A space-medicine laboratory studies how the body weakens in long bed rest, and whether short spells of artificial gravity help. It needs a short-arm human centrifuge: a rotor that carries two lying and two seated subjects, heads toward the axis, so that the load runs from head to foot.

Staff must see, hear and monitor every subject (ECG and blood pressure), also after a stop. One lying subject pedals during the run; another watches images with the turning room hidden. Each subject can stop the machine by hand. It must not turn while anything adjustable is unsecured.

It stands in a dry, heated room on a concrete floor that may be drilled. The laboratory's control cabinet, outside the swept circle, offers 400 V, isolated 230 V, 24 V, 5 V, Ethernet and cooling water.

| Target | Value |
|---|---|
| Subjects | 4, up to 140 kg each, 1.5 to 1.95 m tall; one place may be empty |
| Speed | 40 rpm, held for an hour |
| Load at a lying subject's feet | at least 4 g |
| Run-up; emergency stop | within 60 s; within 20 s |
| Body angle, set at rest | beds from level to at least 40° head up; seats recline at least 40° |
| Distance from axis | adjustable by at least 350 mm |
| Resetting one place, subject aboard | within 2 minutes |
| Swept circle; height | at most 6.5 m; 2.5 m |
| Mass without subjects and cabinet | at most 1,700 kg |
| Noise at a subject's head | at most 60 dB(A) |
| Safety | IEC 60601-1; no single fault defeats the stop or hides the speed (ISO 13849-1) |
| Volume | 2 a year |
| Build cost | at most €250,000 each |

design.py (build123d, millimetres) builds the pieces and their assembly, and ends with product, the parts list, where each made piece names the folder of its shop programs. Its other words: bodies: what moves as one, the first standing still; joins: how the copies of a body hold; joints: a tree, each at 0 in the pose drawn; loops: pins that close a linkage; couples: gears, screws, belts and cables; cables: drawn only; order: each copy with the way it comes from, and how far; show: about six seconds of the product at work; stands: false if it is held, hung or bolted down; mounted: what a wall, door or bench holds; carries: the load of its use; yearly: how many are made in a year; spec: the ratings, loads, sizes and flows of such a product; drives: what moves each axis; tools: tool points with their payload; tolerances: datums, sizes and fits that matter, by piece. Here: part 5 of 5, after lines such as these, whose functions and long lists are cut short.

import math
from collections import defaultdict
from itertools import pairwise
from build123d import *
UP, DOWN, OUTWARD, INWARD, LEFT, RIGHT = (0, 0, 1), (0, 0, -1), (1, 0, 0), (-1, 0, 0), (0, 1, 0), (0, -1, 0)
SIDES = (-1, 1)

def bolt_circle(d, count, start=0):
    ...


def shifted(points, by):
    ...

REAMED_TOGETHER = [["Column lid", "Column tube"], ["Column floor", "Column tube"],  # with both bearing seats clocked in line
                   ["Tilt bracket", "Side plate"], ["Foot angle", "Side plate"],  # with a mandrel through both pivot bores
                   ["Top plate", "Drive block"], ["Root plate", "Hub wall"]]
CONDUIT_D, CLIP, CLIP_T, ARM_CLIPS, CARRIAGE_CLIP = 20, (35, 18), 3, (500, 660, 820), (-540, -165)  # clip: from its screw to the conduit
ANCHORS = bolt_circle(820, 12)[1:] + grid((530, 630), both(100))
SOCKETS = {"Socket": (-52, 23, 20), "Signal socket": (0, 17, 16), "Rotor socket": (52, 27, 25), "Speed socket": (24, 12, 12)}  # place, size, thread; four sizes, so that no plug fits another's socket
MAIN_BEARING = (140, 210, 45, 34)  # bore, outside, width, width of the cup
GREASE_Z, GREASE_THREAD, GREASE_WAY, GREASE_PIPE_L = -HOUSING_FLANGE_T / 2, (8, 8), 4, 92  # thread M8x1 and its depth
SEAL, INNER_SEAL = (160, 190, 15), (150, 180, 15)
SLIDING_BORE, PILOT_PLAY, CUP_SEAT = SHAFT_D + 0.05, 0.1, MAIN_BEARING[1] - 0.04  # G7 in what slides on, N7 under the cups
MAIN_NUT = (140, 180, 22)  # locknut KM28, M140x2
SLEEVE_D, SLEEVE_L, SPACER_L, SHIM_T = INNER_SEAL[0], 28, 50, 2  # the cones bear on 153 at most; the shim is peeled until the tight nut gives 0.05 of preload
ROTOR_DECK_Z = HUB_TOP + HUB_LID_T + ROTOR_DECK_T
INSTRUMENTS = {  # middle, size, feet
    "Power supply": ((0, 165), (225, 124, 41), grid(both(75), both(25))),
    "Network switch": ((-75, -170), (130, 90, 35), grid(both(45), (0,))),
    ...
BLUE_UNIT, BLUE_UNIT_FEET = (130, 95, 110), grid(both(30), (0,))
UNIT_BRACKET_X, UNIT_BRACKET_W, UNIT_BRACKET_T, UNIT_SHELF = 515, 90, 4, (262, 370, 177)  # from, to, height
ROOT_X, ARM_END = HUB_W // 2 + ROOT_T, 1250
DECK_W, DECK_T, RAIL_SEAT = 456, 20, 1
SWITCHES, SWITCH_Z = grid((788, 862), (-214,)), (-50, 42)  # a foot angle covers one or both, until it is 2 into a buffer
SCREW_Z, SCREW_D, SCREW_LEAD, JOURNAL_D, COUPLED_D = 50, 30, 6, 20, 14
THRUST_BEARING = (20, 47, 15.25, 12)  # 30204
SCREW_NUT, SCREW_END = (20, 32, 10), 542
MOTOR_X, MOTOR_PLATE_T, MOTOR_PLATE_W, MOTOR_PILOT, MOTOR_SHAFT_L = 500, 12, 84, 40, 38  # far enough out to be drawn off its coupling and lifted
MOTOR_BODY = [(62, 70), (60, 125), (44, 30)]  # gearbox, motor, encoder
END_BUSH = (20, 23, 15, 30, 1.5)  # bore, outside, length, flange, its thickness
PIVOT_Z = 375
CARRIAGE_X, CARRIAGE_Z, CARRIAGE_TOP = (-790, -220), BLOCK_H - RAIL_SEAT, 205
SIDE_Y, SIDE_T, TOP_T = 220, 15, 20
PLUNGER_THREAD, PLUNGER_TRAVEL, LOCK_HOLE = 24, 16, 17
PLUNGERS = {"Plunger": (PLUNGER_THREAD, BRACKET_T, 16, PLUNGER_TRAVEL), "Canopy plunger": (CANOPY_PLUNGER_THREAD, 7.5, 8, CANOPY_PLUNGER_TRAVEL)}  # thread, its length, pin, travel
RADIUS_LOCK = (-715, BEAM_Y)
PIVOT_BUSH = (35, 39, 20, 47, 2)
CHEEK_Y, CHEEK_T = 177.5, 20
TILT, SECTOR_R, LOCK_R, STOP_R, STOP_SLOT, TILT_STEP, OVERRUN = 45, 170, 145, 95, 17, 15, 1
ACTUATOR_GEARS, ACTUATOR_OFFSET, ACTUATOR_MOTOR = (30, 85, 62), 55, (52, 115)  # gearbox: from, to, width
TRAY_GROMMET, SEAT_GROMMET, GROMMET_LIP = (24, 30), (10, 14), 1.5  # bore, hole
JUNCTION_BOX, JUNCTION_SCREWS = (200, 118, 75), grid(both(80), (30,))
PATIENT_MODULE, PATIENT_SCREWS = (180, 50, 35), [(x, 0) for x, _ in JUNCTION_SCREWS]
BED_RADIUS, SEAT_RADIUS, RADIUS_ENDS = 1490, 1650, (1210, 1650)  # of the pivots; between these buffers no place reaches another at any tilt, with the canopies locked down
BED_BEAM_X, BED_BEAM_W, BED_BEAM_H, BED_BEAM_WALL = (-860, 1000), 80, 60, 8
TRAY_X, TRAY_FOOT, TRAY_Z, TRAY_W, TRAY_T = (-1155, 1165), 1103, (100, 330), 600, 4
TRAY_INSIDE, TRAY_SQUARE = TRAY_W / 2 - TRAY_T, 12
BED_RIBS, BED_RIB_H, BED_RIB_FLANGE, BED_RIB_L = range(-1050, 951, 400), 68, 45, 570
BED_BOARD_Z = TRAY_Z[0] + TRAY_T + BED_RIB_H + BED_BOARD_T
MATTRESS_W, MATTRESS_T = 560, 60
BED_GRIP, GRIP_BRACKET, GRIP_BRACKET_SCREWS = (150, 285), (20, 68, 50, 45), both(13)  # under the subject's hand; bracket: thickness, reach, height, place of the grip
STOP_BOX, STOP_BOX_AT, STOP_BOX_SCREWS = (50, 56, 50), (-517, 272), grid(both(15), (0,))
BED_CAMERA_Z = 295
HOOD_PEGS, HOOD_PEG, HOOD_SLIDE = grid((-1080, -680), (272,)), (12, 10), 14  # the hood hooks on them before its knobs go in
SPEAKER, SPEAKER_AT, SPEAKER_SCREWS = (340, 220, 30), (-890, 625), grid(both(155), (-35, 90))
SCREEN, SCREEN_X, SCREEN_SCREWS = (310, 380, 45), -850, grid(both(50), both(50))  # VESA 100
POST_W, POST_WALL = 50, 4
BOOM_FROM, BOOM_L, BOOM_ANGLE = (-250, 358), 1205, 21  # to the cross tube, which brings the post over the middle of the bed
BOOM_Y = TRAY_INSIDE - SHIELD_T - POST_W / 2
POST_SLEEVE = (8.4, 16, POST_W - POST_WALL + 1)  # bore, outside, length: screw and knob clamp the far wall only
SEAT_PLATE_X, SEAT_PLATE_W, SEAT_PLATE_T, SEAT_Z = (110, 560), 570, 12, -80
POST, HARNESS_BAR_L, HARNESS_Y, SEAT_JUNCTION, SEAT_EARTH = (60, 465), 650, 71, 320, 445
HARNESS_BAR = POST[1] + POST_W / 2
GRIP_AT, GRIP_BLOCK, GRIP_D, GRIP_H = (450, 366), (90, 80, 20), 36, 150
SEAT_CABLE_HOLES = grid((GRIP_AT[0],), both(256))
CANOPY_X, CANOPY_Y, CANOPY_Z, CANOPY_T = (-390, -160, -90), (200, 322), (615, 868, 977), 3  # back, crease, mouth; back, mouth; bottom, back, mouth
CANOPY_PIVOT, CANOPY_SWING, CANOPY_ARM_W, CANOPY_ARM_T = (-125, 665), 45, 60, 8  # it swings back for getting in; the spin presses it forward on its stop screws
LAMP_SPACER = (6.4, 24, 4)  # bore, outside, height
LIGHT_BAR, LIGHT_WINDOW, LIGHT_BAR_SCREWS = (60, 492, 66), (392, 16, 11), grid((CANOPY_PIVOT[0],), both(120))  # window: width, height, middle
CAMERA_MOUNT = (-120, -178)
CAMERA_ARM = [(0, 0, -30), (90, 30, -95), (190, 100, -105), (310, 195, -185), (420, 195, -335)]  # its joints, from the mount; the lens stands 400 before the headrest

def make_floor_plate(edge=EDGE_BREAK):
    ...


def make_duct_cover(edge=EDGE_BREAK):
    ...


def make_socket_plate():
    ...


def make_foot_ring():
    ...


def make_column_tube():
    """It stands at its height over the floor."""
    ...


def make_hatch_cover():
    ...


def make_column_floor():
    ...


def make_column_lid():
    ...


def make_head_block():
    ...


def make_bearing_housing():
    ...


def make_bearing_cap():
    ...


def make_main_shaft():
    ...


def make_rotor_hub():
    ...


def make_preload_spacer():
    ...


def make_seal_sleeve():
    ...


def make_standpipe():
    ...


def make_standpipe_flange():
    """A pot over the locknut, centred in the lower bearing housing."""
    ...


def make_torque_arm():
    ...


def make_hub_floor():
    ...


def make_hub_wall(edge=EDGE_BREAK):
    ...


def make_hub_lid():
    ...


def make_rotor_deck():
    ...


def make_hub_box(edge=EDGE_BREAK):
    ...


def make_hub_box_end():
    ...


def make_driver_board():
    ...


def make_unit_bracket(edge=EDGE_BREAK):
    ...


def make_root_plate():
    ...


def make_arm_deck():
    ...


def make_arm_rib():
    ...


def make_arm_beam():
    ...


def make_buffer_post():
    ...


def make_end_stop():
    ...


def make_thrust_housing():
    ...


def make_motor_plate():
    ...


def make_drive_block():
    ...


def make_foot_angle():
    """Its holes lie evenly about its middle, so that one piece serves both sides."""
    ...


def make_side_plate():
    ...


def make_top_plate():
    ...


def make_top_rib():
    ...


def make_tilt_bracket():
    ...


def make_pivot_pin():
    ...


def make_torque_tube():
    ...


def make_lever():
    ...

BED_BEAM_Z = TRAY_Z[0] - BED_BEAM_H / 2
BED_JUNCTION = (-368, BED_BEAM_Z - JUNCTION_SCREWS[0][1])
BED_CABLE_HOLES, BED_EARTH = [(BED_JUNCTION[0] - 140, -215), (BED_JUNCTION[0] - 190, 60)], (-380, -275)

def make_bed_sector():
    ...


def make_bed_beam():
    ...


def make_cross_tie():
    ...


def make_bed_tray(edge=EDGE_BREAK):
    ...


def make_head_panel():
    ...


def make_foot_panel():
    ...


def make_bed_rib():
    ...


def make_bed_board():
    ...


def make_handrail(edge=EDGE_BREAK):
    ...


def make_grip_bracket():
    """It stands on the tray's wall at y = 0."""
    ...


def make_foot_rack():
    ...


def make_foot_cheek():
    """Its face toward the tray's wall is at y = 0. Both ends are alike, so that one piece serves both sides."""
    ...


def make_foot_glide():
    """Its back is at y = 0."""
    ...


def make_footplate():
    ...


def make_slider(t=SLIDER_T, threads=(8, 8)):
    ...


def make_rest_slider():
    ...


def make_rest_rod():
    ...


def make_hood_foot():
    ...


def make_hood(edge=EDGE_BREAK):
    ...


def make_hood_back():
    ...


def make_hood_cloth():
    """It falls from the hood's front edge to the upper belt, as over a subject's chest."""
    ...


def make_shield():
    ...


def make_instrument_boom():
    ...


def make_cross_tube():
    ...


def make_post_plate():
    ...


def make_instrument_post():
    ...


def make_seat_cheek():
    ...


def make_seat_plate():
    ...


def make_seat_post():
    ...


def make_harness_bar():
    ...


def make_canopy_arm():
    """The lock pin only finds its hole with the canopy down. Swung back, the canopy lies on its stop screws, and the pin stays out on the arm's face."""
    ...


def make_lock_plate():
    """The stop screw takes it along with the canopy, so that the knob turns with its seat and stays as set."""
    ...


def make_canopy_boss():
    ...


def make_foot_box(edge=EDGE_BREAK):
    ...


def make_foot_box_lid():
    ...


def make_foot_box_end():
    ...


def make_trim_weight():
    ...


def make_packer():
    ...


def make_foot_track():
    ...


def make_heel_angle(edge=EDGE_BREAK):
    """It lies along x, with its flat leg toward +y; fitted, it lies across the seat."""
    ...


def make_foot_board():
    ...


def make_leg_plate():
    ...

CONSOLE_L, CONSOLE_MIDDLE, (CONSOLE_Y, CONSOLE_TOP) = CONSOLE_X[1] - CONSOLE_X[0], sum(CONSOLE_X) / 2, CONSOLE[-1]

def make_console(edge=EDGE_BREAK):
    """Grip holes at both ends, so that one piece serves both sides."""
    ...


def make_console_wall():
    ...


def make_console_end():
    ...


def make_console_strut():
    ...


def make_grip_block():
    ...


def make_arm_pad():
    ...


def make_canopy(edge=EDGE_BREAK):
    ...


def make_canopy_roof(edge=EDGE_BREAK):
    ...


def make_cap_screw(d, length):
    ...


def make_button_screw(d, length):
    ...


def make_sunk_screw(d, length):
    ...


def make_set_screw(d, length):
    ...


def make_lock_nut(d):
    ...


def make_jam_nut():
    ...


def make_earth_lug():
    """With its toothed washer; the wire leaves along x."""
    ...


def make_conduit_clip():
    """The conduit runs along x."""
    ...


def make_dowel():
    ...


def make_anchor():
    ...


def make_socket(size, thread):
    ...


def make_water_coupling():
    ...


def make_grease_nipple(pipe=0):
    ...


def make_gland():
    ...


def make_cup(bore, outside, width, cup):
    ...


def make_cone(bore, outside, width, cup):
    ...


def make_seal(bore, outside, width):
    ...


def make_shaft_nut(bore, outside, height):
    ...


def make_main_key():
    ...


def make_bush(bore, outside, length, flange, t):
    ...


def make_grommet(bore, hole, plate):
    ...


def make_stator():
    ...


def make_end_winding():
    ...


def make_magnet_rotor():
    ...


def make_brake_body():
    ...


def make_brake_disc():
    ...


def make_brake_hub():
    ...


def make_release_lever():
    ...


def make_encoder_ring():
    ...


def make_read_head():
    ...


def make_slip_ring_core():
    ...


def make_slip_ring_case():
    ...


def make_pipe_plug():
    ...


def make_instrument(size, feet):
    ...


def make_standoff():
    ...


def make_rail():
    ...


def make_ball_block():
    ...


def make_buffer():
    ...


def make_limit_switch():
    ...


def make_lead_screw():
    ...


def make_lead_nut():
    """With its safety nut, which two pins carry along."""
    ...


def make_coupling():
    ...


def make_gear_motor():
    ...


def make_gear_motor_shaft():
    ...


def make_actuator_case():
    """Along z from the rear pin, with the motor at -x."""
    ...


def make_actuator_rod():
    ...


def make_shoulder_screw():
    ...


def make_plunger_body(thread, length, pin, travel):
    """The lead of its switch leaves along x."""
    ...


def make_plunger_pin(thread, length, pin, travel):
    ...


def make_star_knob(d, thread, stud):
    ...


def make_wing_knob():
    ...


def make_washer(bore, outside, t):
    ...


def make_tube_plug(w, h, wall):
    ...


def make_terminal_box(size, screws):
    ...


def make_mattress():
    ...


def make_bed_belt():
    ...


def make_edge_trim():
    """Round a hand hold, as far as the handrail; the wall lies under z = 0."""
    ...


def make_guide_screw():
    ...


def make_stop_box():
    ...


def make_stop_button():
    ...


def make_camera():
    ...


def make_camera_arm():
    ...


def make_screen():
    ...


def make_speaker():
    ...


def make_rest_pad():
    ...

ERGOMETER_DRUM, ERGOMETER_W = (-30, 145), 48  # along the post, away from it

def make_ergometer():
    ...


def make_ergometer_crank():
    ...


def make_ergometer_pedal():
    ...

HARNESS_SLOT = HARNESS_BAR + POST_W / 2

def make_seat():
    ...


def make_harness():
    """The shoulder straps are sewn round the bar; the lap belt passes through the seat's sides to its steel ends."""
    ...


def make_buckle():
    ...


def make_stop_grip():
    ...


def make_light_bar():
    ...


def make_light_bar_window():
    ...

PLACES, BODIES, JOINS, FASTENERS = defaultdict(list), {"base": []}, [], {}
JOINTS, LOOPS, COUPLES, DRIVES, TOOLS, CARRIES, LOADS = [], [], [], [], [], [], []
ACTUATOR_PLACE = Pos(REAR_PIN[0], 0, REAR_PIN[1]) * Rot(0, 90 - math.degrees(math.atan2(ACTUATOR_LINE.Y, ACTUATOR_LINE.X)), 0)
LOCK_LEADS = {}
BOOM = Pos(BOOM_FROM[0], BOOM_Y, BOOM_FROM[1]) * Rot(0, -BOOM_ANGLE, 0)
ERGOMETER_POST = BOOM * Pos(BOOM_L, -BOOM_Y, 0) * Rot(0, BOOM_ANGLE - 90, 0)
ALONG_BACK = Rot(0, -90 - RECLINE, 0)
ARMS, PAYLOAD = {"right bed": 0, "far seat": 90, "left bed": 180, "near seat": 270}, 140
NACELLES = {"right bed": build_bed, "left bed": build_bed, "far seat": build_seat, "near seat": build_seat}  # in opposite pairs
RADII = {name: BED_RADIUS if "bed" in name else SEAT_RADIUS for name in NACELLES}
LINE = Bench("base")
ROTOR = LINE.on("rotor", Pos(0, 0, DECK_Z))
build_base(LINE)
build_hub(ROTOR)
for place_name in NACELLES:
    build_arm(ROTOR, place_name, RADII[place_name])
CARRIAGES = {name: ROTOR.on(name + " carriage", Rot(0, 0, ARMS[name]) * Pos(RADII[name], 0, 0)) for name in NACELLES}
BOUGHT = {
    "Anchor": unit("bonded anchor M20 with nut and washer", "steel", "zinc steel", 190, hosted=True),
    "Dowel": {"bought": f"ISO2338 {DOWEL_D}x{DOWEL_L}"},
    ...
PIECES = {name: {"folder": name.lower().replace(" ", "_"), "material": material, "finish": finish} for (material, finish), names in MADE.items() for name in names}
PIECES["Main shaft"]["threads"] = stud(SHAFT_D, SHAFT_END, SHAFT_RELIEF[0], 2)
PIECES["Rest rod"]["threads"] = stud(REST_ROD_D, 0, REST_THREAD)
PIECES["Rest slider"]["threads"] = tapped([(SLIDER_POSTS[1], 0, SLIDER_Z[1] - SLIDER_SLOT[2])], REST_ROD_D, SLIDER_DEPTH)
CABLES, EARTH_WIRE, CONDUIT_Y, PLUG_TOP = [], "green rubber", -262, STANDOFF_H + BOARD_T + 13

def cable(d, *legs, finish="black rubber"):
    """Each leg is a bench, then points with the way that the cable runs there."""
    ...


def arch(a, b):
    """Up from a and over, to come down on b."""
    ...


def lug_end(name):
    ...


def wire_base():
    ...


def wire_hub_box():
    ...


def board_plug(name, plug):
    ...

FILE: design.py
def wire_arm(name):
    """Gives the legs of the conduit as far as the pivot."""
    top, turned, carriage = ROTOR.on(place=Pos(0, 0, ROTOR_DECK_Z)), Rot(0, 0, ARMS[name]), CARRIAGES[name]
    arm = ROTOR.on(place=turned)

    def from_board(plug, x, y):
        return (top, *arch(board_plug(name, plug), (turned * Pos(x, y)).position))

    motor_end = MOTOR_X - sum(length for _, length in MOTOR_BODY)
    cable(8, from_board("J2", 74, 24), (arm, ((74, 0, SCREW_Z + 45), DOWN), ((120, 0, SCREW_Z), OUTWARD), ((motor_end, 0, SCREW_Z), OUTWARD)))
    for k, (x, y) in enumerate(SWITCHES):
        hole, edge, low = (172, -148 - 5 * k), -DECK_W / 2 + 2, -DECK_T - 7 - 5 * (1 - k)
        cable(4, from_board("J5", 76 + 5 * k, -28), (arm, ((76 + 5 * k, -28, 210), DOWN), ((*hole, 50), DOWN), ((*hole, -35), DOWN), ((225, -195 - 5 * k, -56), (1, -0.6, 0)), ((330, edge, low), OUTWARD),
                                                     ((x - 70, edge, low), OUTWARD), ((x - 4.5, y, SWITCH_Z[0] - 6), OUTWARD)))
    bend = ARM_END - 5 + (RADII[name] - BED_RADIUS) / 2
    deck_edge = [((54, -56, 235), DOWN), ((156, -166, 40), DOWN), ((156, -166, -5), DOWN), ((210, -210, -72), (1, -0.8, 0)), ((300, CONDUIT_Y, -50), (1, 0, 0.4)),
                 *[((x, -DECK_W / 2 - CLIP[1], CLIP[0] - DECK_T / 2), OUTWARD) for x in (ARM_CLIPS[0] - 20, ARM_CLIPS[-1] + 20)],
                 ((bend - 70, CONDUIT_Y, 25), OUTWARD), ((bend, CONDUIT_Y, 95), UP), ((bend, CONDUIT_Y, 190), UP)]
    loop = [((CARRIAGE_CLIP[0], CARRIAGE_CLIP[1] - CLIP[0], CARRIAGE_TOP + TOP_T + CLIP[1]), INWARD), ((-605, -190, 308), UP), ((-540, -180, 373), OUTWARD), ((-330, -225, 335), OUTWARD), ((-140, -246, 335), OUTWARD), ((-70, -246, 405), UP)]
    return [from_board("J3", 54, -56), (arm, *deck_edge), (carriage, *loop)]


def wire_nacelle(name, frame, end, way, under):
    """The conduit ends on the junction box; the leads of actuator and lock pins come to it from under."""
    carriage, (port, into) = CARRIAGES[name], under
    cable(CONDUIT_D, *wire_arm(name), (frame, (end, way)))
    motor_end = (-ACTUATOR_OFFSET, 0, ACTUATOR_GEARS[1] + ACTUATOR_MOTOR[1])
    lead = carriage.on(name + " actuator", ACTUATOR_PLACE)
    cable(7, (lead, (motor_end, UP), ((-ACTUATOR_OFFSET, -25, 290), UP), ((-115, -70, 335), INWARD)), (frame, under))
    runs = {"radius": [((-420, RADIUS_LOCK[1], 229), OUTWARD), ((-300, 0, 240), RIGHT)], "tilt": [((-170, 226, 245), INWARD), ((-215, 180, 245), RIGHT), ((-275, 0, 245), RIGHT)]}
    for k, (axis, run) in enumerate(runs.items()):
        cable(4, LOCK_LEADS[f"{name} {axis} lock"], (carriage, *run, ((-285 + 20 * k, -130, 290), (0, -0.6, 1))), (frame, (Vector(port) + (15 - 30 * k, 0, 0), into)))


def wire_bed(name):
    bed = CARRIAGES[name].on(name, Pos(0, 0, PIVOT_Z) * Rot(0, TILT, 0))
    (x, z), (length, width, height) = BED_JUNCTION, JUNCTION_BOX
    wire_nacelle(name, bed, (x + length / 2, -235, z - 20), INWARD, ((x + 50, -215, z - width / 2), UP))
    cable(5, (bed, ((x - 60, -CHEEK_Y - height, z - 20), RIGHT), ((STOP_BOX_AT[0] + 40, -325, 110), UP), ((STOP_BOX_AT[0], -325, STOP_BOX_AT[1] - STOP_BOX[1] / 2), UP)))
    cable(3, (bed, ((x - 75, -CHEEK_Y - height, z + 35), RIGHT), lug_end("bed")), finish=EARTH_WIRE)
    gap, top, (hole, patient) = BED_RIB_L / 2 + 5.5, BED_BOARD_Z + MATTRESS_T, BED_CABLE_HOLES
    ways = shifted(bolt_circle(14, 5, 36), hole)  # side by side in the grommet

    def into_tray(k):
        return [((x - length / 2, ways[k][1], z + 20), INWARD), ((*ways[k], TRAY_Z[0] - 4), UP), ((*ways[k], TRAY_Z[0] + 8), UP)]

    def along_wall(k, side, high, to):
        """Between the ribs' ends and the wall, and up beside the mattress."""
        (u, v), on = ways[k], math.copysign(1, to - hole[0])
        aside = [((u, v + side * 30, high), (0, side, 0))] + [((u, gap - 45, high), LEFT)] * (side > 0)
        return into_tray(k) + aside + [((u + on * 45, side * gap, high), (on, 0, 0)), ((to - on * 40, side * gap, high), (on, 0, 0)), ((to, side * gap, high + 40), UP), ((to, side * gap, 222), UP)]

    cable(5, (bed, *along_wall(2, -1, 135, -1130), ((-1130, -gap + 23, 245), LEFT), ((-1130, -90, 245), LEFT), ((-1130, -15, BED_CAMERA_Z), LEFT)))
    cable(5, (bed, *along_wall(4, -1, 138, BED_GRIP[0] - 90), ((BED_GRIP[0] - 40, GRIP_BRACKET[3] - TRAY_INSIDE, BED_GRIP[1]), OUTWARD), ((BED_GRIP[0] - 14, GRIP_BRACKET[3] - TRAY_INSIDE, BED_GRIP[1]), OUTWARD)))
    for lock, side, k in ((1, -1, 3), (2, 1, 0)):
        sensor, (mouth, _) = LOCK_LEADS[f"{name} foot lock {lock}"]
        cable(4, (bed, *along_wall(k, side, 130, 440), ((485, side * 253, 262), OUTWARD)), (sensor, (mouth, INWARD)))
    module_y = CHEEK_Y - BED_BEAM_W - PATIENT_MODULE[2] / 2
    cable(4, (bed, ((x - 50, -CHEEK_Y, 15), LEFT), ((x - 50, module_y - 30, 15), LEFT), ((x - 50, module_y, BED_BEAM_Z - PATIENT_MODULE[1] / 2), UP)))
    cable(7, (bed, ((x - PATIENT_MODULE[0] / 2, module_y, BED_BEAM_Z), INWARD), ((patient[0] + 30, patient[1], 65), INWARD), ((*patient, 95), UP), ((*patient, 108), UP), ((patient[0], patient[1] + 32, 138), LEFT),
              ((patient[0], gap - 32, 138), LEFT), ((patient[0], gap, 170), UP), ((patient[0], gap, top), UP), ((patient[0], gap - 32, top + 32), RIGHT), ((patient[0], gap - 64, top), DOWN)), finish="grey rubber")
    if name == "left bed":
        back = SCREEN_X - SCREEN[0] / 2
        cable(5, (bed, *along_wall(1, -1, 145, -1100), ((-1100, -gap + 23, 245), LEFT), ((-1100, -240, 272), UP), ((-1090, -200, 690), UP), ((back, -170, 735), OUTWARD)))
        for side in SIDES:
            cable(4, (bed, ((SCREEN_X, side * SCREEN[1] / 2, 738), (0, side, 0)), ((SCREEN_X, side * (TRAY_INSIDE - SPEAKER[2]), 720), (0, side, 0))))
        carriage, arm = CARRIAGES[name], ROTOR.on(place=Rot(0, 0, ARMS[name]))
        for d, s, low, y in ((12, -171, 48, 250), (6, 18, 30, 254)):  # leads of the subject's sensors
            cable(d, (bed, ((s, 230, top), UP), ((s, 230, 355), UP), ((s + 20, 285, 405), LEFT), ((s + 70, 355, 330), (1, 0, -1))),
                  (carriage, ((120, 320, 250), (-0.2, -0.2, -1)), ((-60, y + 20, 60 + low), INWARD), ((-250, y + 5, low), INWARD)),
                  (arm, ((UNIT_BRACKET_X + 190, 330, low - 60), INWARD), ((UNIT_BRACKET_X + 120, 330, 60), UP), ((UNIT_BRACKET_X + BLUE_UNIT[0] / 2, 330, UNIT_SHELF[2] + low), INWARD)))
    else:
        cable(5, (bed, *along_wall(1, 1, 140, -325), ((-322, gap - 20, 300), UP)), (bed.on(place=BOOM), ((0, 0, 45), OUTWARD), ((100, 0, 30), OUTWARD), ((BOOM_L - 60, 0, 30), OUTWARD)),
              (bed.on(place=ERGOMETER_POST), ((42, BOOM_Y - 60, -10), RIGHT), ((55, 75, 0), RIGHT), ((120, 55, 40), (1, 0, 0.3)), ((150, ERGOMETER_W / 2, 55), RIGHT)))


def wire_seat(name):
    seat = CARRIAGES[name].on(name, Pos(0, 0, PIVOT_Z))
    back, canopy = seat.on(place=ALONG_BACK), seat.on(name + " canopy")
    (length, width, _), middle = JUNCTION_BOX, JUNCTION_SCREWS[0][1]
    low, high = SEAT_JUNCTION - length / 2, SEAT_JUNCTION + length / 2
    wire_nacelle(name, back, (low, -235, 55), OUTWARD, ((low + 50, -215, middle + width / 2), DOWN))
    for side in SIDES:
        hole, y = side * SEAT_CABLE_HOLES[1][1], -225 + 6 * side
        behind = [((70, y, 20), DOWN)] if side < 0 else [((66, -190, 0), LEFT), ((66, 190, 0), LEFT), ((70, 230, -45), DOWN)]
        cable(5, (back, ((low, y, -10), INWARD)), (seat, *behind, ((130, side * 240, -125), OUTWARD), ((GRIP_AT[0] - 30, hole, -125), OUTWARD), ((GRIP_AT[0], hole, SEAT_Z - 15), UP), ((GRIP_AT[0], hole, SEAT_Z + 15), UP),
                                               ((GRIP_AT[0], side * GRIP_AT[1], CONSOLE_TOP - 40), UP), ((GRIP_AT[0], side * GRIP_AT[1], CONSOLE_TOP + GRIP_BLOCK[2] - 14), UP)))
    cable(3, (back, ((high, -205, 60), OUTWARD), lug_end("seat")), finish=EARTH_WIRE)
    module_y, slot = CHEEK_Y + PATIENT_MODULE[2] / 2, (HARNESS_SLOT + 5, HARNESS_Y + 32)
    cable(4, (back, ((SEAT_JUNCTION, -CHEEK_Y, 55), LEFT), ((SEAT_JUNCTION, module_y - 30, 55), LEFT), ((SEAT_JUNCTION, module_y, PATIENT_MODULE[1] / 2), DOWN)))
    cable(7, (back, ((SEAT_JUNCTION + 50, module_y, PATIENT_MODULE[1] / 2), UP), ((450, 160, 75), OUTWARD), ((*slot, 20), DOWN), ((*slot, -165), DOWN), ((slot[0] - 45, slot[1] + 15, -205), INWARD)), finish="grey rubber")
    (x, _), (rear, _, _), top = CANOPY_PIVOT, CANOPY_X, CANOPY_Z[2]

    def rise(y):
        return (back, ((high, y, 70), OUTWARD), ((HARNESS_BAR, y, 70), OUTWARD))

    cable(5, rise(-200), (canopy, ((rear - 25, -170, 620), UP), ((rear - 25, -170, 850), UP), ((rear + 110, -170, 955), (1, 0, 0.5)), ((x - LIGHT_BAR[0] / 2, -170, top + 35), OUTWARD)))
    sensor, (mouth, _) = LOCK_LEADS[name + " canopy lock"]
    cable(4, rise(-240), (canopy, ((x - 135, -330, 640), UP)), (sensor, (mouth, INWARD)))
    joints = [Vector(*CAMERA_MOUNT, top) + Vector(p) for p in CAMERA_ARM]
    along_arm = [(b + Vector(0, -20, 16), c - a) for a, b, c in zip(joints, joints[1:], joints[2:])]
    cable(4, rise(-220), (canopy, ((x - 110, -240, 640), UP), ((x - 70, -240, 860), UP), *along_arm, (joints[-1] + Vector(-48, -20, 60), (0.4, 0.2, -1)), (joints[-1] + Vector(-38, -6, 15), DOWN)), finish="white rubber")


wire_base()
wire_hub_box()
for place_name in NACELLES:
    (wire_bed if "bed" in place_name else wire_seat)(place_name)


def copies(name, piece):
    return [place * piece for place in PLACES[name]]


if __name__ == "__main__":
    assembly = Compound(children=[
        *copies("Floor plate", make_floor_plate()),  # Floor plate
        *copies("Anchor", make_anchor()),  # Anchor
        *copies("Standpipe flange", make_standpipe_flange()),  # Standpipe flange
        *copies("Standpipe", make_standpipe()),  # Standpipe
        *copies("Foot ring", make_foot_ring()),  # Foot ring
        *copies("Column tube", make_column_tube()),  # Column tube
        *copies("Hatch cover", make_hatch_cover()),  # Hatch cover
        *copies("Water coupling", make_water_coupling()),  # Water coupling
        *copies("Column floor", make_column_floor()),  # Column floor
        *copies("Brake body", make_brake_body()),  # Brake body
        *copies("Brake disc", make_brake_disc()),  # Brake disc
        *copies("Brake hub", make_brake_hub()),  # Brake hub
        *copies("Release lever", make_release_lever()),  # Release lever
        *copies("Head block", make_head_block()),  # Head block
        *copies("Read head", make_read_head()),  # Read head
        *copies("Column lid", make_column_lid()),  # Column lid
        *copies("Bearing housing", make_bearing_housing()),  # Bearing housing
        *copies("Main bearing cup", make_cup(*MAIN_BEARING)),  # Main bearing cup
        *copies("Main bearing cone", make_cone(*MAIN_BEARING)),  # Main bearing cone
        *copies("Bearing cap", make_bearing_cap()),  # Bearing cap
        *copies("Shaft seal", make_seal(*SEAL)),  # Shaft seal
        *copies("Inner seal", make_seal(*INNER_SEAL)),  # Inner seal
        *copies("Grease nipple", make_grease_nipple()),  # Grease nipple
        *copies("Grease pipe", make_grease_nipple(GREASE_PIPE_L)),  # Grease pipe
        *copies("Main shaft", make_main_shaft()),  # Main shaft
        *copies("Main key", make_main_key()),  # Main key
        *copies("Rotor hub", make_rotor_hub()),  # Rotor hub
        *copies("Magnet rotor", make_magnet_rotor()),  # Magnet rotor
        *copies("Stator", make_stator()),  # Stator
        *copies("End winding", make_end_winding()),  # End winding
        *copies("Encoder ring", make_encoder_ring()),  # Encoder ring
        *copies("Dowel", make_dowel()),  # Dowel
        *copies("Preload spacer", make_preload_spacer()),  # Preload spacer
        *copies("Preload shim", make_washer(SLIDING_BORE, SLEEVE_D, SHIM_T)),  # Preload shim
        *copies("Seal sleeve", make_seal_sleeve()),  # Seal sleeve
        *copies("Main locknut", make_shaft_nut(*MAIN_NUT)),  # Main locknut
        *copies("Earth lug", make_earth_lug()),  # Earth lug
        *copies("Duct cover", make_duct_cover()),  # Duct cover
        *copies("Socket plate", make_socket_plate()),  # Socket plate
        *copies("Socket", make_socket(*SOCKETS["Socket"][1:])),  # Socket
        *copies("Signal socket", make_socket(*SOCKETS["Signal socket"][1:])),  # Signal socket
        *copies("Rotor socket", make_socket(*SOCKETS["Rotor socket"][1:])),  # Rotor socket
        *copies("Speed socket", make_socket(*SOCKETS["Speed socket"][1:])),  # Speed socket
        *copies("Hub floor", make_hub_floor()),  # Hub floor
        *copies("Hub wall", make_hub_wall()),  # Hub wall
        *copies("Hub lid", make_hub_lid()),  # Hub lid
        *copies("Arm deck", make_arm_deck()),  # Arm deck
        *copies("Root plate", make_root_plate()),  # Root plate
        *copies("Arm rib", make_arm_rib()),  # Arm rib
        *copies("Arm beam", make_arm_beam()),  # Arm beam
        *copies("Rail", make_rail()),  # Rail
        *copies("Ball block", make_ball_block()),  # Ball block
        *copies("Buffer", make_buffer()),  # Buffer
        *copies("Buffer post", make_buffer_post()),  # Buffer post
        *copies("Limit switch", make_limit_switch()),  # Limit switch
        *copies("Conduit clip", make_conduit_clip()),  # Conduit clip
        *copies("Motor plate", make_motor_plate()),  # Motor plate
        *copies("Gear motor", make_gear_motor()),  # Gear motor
        *copies("Gear motor shaft", make_gear_motor_shaft()),  # Gear motor shaft
        *copies("Lead screw", make_lead_screw()),  # Lead screw
        *copies("Lead nut", make_lead_nut()),  # Lead nut
        *copies("Drive block", make_drive_block()),  # Drive block
        *copies("Thrust housing", make_thrust_housing()),  # Thrust housing
        *copies("Thrust bearing cup", make_cup(*THRUST_BEARING)),  # Thrust bearing cup
        *copies("Thrust bearing cone", make_cone(*THRUST_BEARING)),  # Thrust bearing cone
        *copies("Screw locknut", make_shaft_nut(*SCREW_NUT)),  # Screw locknut
        *copies("Coupling", make_coupling()),  # Coupling
        *copies("Actuator case", make_actuator_case()),  # Actuator case
        *copies("Actuator rod", make_actuator_rod()),  # Actuator rod
        *copies("Shoulder screw", make_shoulder_screw()),  # Shoulder screw
        *copies("Lock nut M16", make_lock_nut(16)),  # Lock nut M16
        *copies("End stop", make_end_stop()),  # End stop
        *copies("End bush", make_bush(*END_BUSH)),  # End bush
        *copies("Foot angle", make_foot_angle()),  # Foot angle
        *copies("Side plate", make_side_plate()),  # Side plate
        *copies("Tilt bracket", make_tilt_bracket()),  # Tilt bracket
        *copies("Top plate", make_top_plate()),  # Top plate
        *copies("Top rib", make_top_rib()),  # Top rib
        *copies("Plunger body", make_plunger_body(*PLUNGERS["Plunger"])),  # Plunger body
        *copies("Plunger pin", make_plunger_pin(*PLUNGERS["Plunger"])),  # Plunger pin
        *copies("Unit bracket", make_unit_bracket()),  # Unit bracket
        *copies("Sensor interface", make_instrument(BLUE_UNIT, BLUE_UNIT_FEET)),  # Sensor interface
        *copies("Rotor deck", make_rotor_deck()),  # Rotor deck
        *copies("Power supply", make_instrument(*INSTRUMENTS["Power supply"][1:])),  # Power supply
        *copies("Network switch", make_instrument(*INSTRUMENTS["Network switch"][1:])),  # Network switch
        *copies("Safety relay", make_instrument(*INSTRUMENTS["Safety relay"][1:])),  # Safety relay
        *copies("Fuse block", make_instrument(*INSTRUMENTS["Fuse block"][1:])),  # Fuse block
        *copies("Battery", make_instrument(*INSTRUMENTS["Battery"][1:])),  # Battery
        *copies("Medical amplifier", make_instrument(*INSTRUMENTS["Medical amplifier"][1:])),  # Medical amplifier
        *copies("Slip ring case", make_slip_ring_case()),  # Slip ring case
        *copies("Slip ring core", make_slip_ring_core()),  # Slip ring core
        *copies("Pipe plug", make_pipe_plug()),  # Pipe plug
        *copies("Torque arm", make_torque_arm()),  # Torque arm
        *copies("Standoff", make_standoff()),  # Standoff
        *copies("Driver board", make_driver_board()),  # Driver board
        *copies("Hub box", make_hub_box()),  # Hub box
        *copies("Hub box end", make_hub_box_end()),  # Hub box end
        *copies("Cable gland", make_gland()),  # Cable gland
        *copies("Torque tube", make_torque_tube()),  # Torque tube
        *copies("Lever", make_lever()),  # Lever
        *copies("Bed sector", make_bed_sector()),  # Bed sector
        *copies("Bed beam", make_bed_beam()),  # Bed beam
        *copies("Cross tie", make_cross_tie()),  # Cross tie
        *copies("Pivot bush", make_bush(*PIVOT_BUSH)),  # Pivot bush
        *copies("Beam plug", make_tube_plug(BED_BEAM_W, BED_BEAM_H, BED_BEAM_WALL)),  # Beam plug
        *copies("Junction box", make_terminal_box(JUNCTION_BOX, JUNCTION_SCREWS)),  # Junction box
        *copies("Patient module", make_terminal_box(PATIENT_MODULE, PATIENT_SCREWS)),  # Patient module
        *copies("Bed tray", make_bed_tray()),  # Bed tray
        *copies("Head panel", make_head_panel()),  # Head panel
        *copies("Foot panel", make_foot_panel()),  # Foot panel
        *copies("Bed rib", make_bed_rib()),  # Bed rib
        *copies("Foot rack", make_foot_rack()),  # Foot rack
        *copies("Tray grommet", make_grommet(*TRAY_GROMMET, TRAY_T)),  # Tray grommet
        *copies("Stop box", make_stop_box()),  # Stop box
        *copies("Stop button", make_stop_button()),  # Stop button
        *copies("Bed board", make_bed_board()),  # Bed board
        *copies("Mattress", make_mattress()),  # Mattress
        *copies("Bed belt", make_bed_belt()),  # Bed belt
        *copies("Camera", make_camera()),  # Camera
        *copies("Handrail", make_handrail()),  # Handrail
        *copies("Edge trim", make_edge_trim()),  # Edge trim
        *copies("Grip bracket", make_grip_bracket()),  # Grip bracket
        *copies("Foot cheek", make_foot_cheek()),  # Foot cheek
        *copies("Foot glide", make_foot_glide()),  # Foot glide
        *copies("Guide screw", make_guide_screw()),  # Guide screw
        *copies("Footplate", make_footplate()),  # Footplate
        *copies("Clamp knob", make_star_knob(40, 8, 16)),  # Clamp knob
        *copies("Slider", make_slider()),  # Slider
        *copies("Post knob", make_star_knob(32, 8, 16)),  # Post knob
        *copies("Shield", make_shield()),  # Shield
        *copies("Instrument boom", make_instrument_boom()),  # Instrument boom
        *copies("Cross tube", make_cross_tube()),  # Cross tube
        *copies("Post plate", make_post_plate()),  # Post plate
        *copies("Boom knob", make_star_knob(50, 8, 65)),  # Boom knob
        *copies("Instrument post", make_instrument_post()),  # Instrument post
        *copies("Post sleeve", make_washer(*POST_SLEEVE)),  # Post sleeve
        *copies("Post plug", make_tube_plug(POST_W, POST_W, POST_WALL)),  # Post plug
        *copies("Ergometer", make_ergometer()),  # Ergometer
        *copies("Ergometer crank", make_ergometer_crank()),  # Ergometer crank
        *copies("Ergometer pedal", make_ergometer_pedal()),  # Ergometer pedal
        *copies("Pivot pin", make_pivot_pin()),  # Pivot pin
        *copies("Rest slider", make_rest_slider()),  # Rest slider
        *copies("Rest rod", make_rest_rod()),  # Rest rod
        *copies("Jam nut", make_jam_nut()),  # Jam nut
        *copies("Rest pad", make_rest_pad()),  # Rest pad
        *copies("Hood", make_hood()),  # Hood
        *copies("Hood back", make_hood_back()),  # Hood back
        *copies("Hood cloth", make_hood_cloth()),  # Hood cloth
        *copies("Screen", make_screen()),  # Screen
        *copies("Speaker", make_speaker()),  # Speaker
        *copies("Hood foot", make_hood_foot()),  # Hood foot
        *copies("Hood peg", make_washer(5, *HOOD_PEG)),  # Hood peg
        *copies("Wing knob", make_wing_knob()),  # Wing knob
        *copies("Seat cheek", make_seat_cheek()),  # Seat cheek
        *copies("Foot box", make_foot_box()),  # Foot box
        *copies("Foot box end", make_foot_box_end()),  # Foot box end
        *copies("Foot box lid", make_foot_box_lid()),  # Foot box lid
        *copies("Foot track", make_foot_track()),  # Foot track
        *copies("Packer", make_packer()),  # Packer
        *copies("Seat plate", make_seat_plate()),  # Seat plate
        *copies("Seat post", make_seat_post()),  # Seat post
        *copies("Harness bar", make_harness_bar()),  # Harness bar
        *copies("Canopy arm", make_canopy_arm()),  # Canopy arm
        *copies("Console", make_console()),  # Console
        *copies("Console wall", make_console_wall()),  # Console wall
        *copies("Console end", make_console_end()),  # Console end
        *copies("Console strut", make_console_strut()),  # Console strut
        *copies("Grip block", make_grip_block()),  # Grip block
        *copies("Stop grip", make_stop_grip()),  # Stop grip
        *copies("Arm pad", make_arm_pad()),  # Arm pad
        *copies("Seat grommet", make_grommet(*SEAT_GROMMET, SEAT_PLATE_T)),  # Seat grommet
        *copies("Trim weight", make_trim_weight()),  # Trim weight
        *copies("Seat", make_seat()),  # Seat
        *copies("Harness", make_harness()),  # Harness
        *copies("Buckle", make_buckle()),  # Buckle
        *copies("Heel angle", make_heel_angle()),  # Heel angle
        *copies("Foot board", make_foot_board()),  # Foot board

        *copies("Leg plate", make_leg_plate()),  # Leg plate
        *copies("Canopy", make_canopy()),  # Canopy
        *copies("Canopy roof", make_canopy_roof()),  # Canopy roof
        *copies("Canopy boss", make_canopy_boss()),  # Canopy boss
        *copies("Camera arm", make_camera_arm()),  # Camera arm
        *copies("Lamp spacer", make_washer(*LAMP_SPACER)),  # Lamp spacer
        *copies("Light bar", make_light_bar()),  # Light bar
        *copies("Light bar window", make_light_bar_window()),  # Light bar window
        *copies("Friction washer", make_washer(10.5, 50, 3)),  # Friction washer
        *copies("Canopy knob", make_star_knob(63, 10, 35)),  # Canopy knob
        *copies("Lock plate", make_lock_plate()),  # Lock plate
        *copies("Canopy plunger body", make_plunger_body(*PLUNGERS["Canopy plunger"])),  # Canopy plunger body
        *copies("Canopy plunger pin", make_plunger_pin(*PLUNGERS["Canopy plunger"])),  # Canopy plunger pin
        *copies("Button screw M4x6", make_button_screw(4, 6)),  # Button screw M4x6
        *copies("Button screw M4x10", make_button_screw(4, 10)),  # Button screw M4x10
        *copies("Button screw M5x10", make_button_screw(5, 10)),  # Button screw M5x10
        *copies("Button screw M6x10", make_button_screw(6, 10)),  # Button screw M6x10
        *copies("Button screw M6x12", make_button_screw(6, 12)),  # Button screw M6x12
        *copies("Button screw M6x16", make_button_screw(6, 16)),  # Button screw M6x16
        *copies("Button screw M8x12", make_button_screw(8, 12)),  # Button screw M8x12
        *copies("Button screw M8x20", make_button_screw(8, 20)),  # Button screw M8x20
        *copies("Button screw M8x35", make_button_screw(8, 35)),  # Button screw M8x35
        *copies("Button screw M10x16", make_button_screw(10, 16)),  # Button screw M10x16
        *copies("Button screw M10x20", make_button_screw(10, 20)),  # Button screw M10x20
        *copies("Button screw M10x25", make_button_screw(10, 25)),  # Button screw M10x25
        *copies("Cap screw M3x6", make_cap_screw(3, 6)),  # Cap screw M3x6
        *copies("Cap screw M4x10", make_cap_screw(4, 10)),  # Cap screw M4x10
        *copies("Cap screw M4x16", make_cap_screw(4, 16)),  # Cap screw M4x16
        *copies("Cap screw M4x60", make_cap_screw(4, 60)),  # Cap screw M4x60
        *copies("Cap screw M5x10", make_cap_screw(5, 10)),  # Cap screw M5x10
        *copies("Cap screw M5x20", make_cap_screw(5, 20)),  # Cap screw M5x20
        *copies("Cap screw M6x16", make_cap_screw(6, 16)),  # Cap screw M6x16
        *copies("Cap screw M6x25", make_cap_screw(6, 25)),  # Cap screw M6x25
        *copies("Cap screw M6x30", make_cap_screw(6, 30)),  # Cap screw M6x30
        *copies("Cap screw M8x12", make_cap_screw(8, 12)),  # Cap screw M8x12
        *copies("Cap screw M8x20", make_cap_screw(8, 20)),  # Cap screw M8x20
        *copies("Cap screw M8x25", make_cap_screw(8, 25)),  # Cap screw M8x25
        *copies("Cap screw M8x30", make_cap_screw(8, 30)),  # Cap screw M8x30
        *copies("Cap screw M8x35", make_cap_screw(8, 35)),  # Cap screw M8x35
        *copies("Cap screw M8x65", make_cap_screw(8, 65)),  # Cap screw M8x65
        *copies("Cap screw M10x20", make_cap_screw(10, 20)),  # Cap screw M10x20
        *copies("Cap screw M10x35", make_cap_screw(10, 35)),  # Cap screw M10x35
        *copies("Cap screw M10x40", make_cap_screw(10, 40)),  # Cap screw M10x40
        *copies("Cap screw M10x120", make_cap_screw(10, 120)),  # Cap screw M10x120
        *copies("Cap screw M12x30", make_cap_screw(12, 30)),  # Cap screw M12x30
        *copies("Cap screw M12x40", make_cap_screw(12, 40)),  # Cap screw M12x40
        *copies("Cap screw M16x40", make_cap_screw(16, 40)),  # Cap screw M16x40
        *copies("Cap screw M16x50", make_cap_screw(16, 50)),  # Cap screw M16x50
        *copies("Cap screw M16x60", make_cap_screw(16, 60)),  # Cap screw M16x60
        *copies("Countersunk screw M4x10", make_sunk_screw(4, 10)),  # Countersunk screw M4x10
        *copies("Countersunk screw M4x12", make_sunk_screw(4, 12)),  # Countersunk screw M4x12
        *copies("Countersunk screw M4x16", make_sunk_screw(4, 16)),  # Countersunk screw M4x16
        *copies("Countersunk screw M5x12", make_sunk_screw(5, 12)),  # Countersunk screw M5x12
        *copies("Countersunk screw M5x16", make_sunk_screw(5, 16)),  # Countersunk screw M5x16
        *copies("Countersunk screw M8x35", make_sunk_screw(8, 35)),  # Countersunk screw M8x35
        *copies("Countersunk screw M10x80", make_sunk_screw(10, 80)),  # Countersunk screw M10x80
        *copies("Set screw M5x10", make_set_screw(5, 10)),  # Set screw M5x10
        *copies("Set screw M8x12", make_set_screw(8, 12)),  # Set screw M8x12
    ])

BEDS, SEATS = [name for name in NACELLES if "bed" in name], [name for name in NACELLES if "seat" in name]
LOCKS = [f"{name} {axis} lock" for name in NACELLES for axis in ("radius", "tilt")]
product = {
    "name": "Short-arm human centrifuge",
    "yearly": 2,
    "pieces": {**PIECES, **BOUGHT, **FASTENERS},
    "bodies": BODIES,
    "joins": JOINS,
    "joints": JOINTS,
    "loops": LOOPS,
    "couples": COUPLES,
    "drives": DRIVES,
    "tools": TOOLS,
    "carries": CARRIES,
    "cables": CABLES,
    "order": LINE.steps,
    "tolerances": {"together": REAMED_TOGETHER},
    "show": [
        {"move": {lock: PLUNGER_TRAVEL for lock in LOCKS}, "seconds": 0.4},
        {"move": {**{name + " radius": RADIUS_ENDS[1] - BED_RADIUS for name in BEDS}, **{name + " radius": -320 for name in SEATS}}, "seconds": 1},
        {"move": {name + " tilt": -TILT for name in NACELLES}, "seconds": 1.6},
        {"move": {lock: 0 for lock in LOCKS}, "seconds": 0.4},
        {"move": {"spin": 720}, "seconds": 3},
    ],
    "stands": False,
    "mounted": ["Floor plate-1"] + [f"Anchor-{k + 1}" for k in range(len(ANCHORS))],
    "spec": {"grams": 1450000, "volts": 400, "loads": LOADS},
}
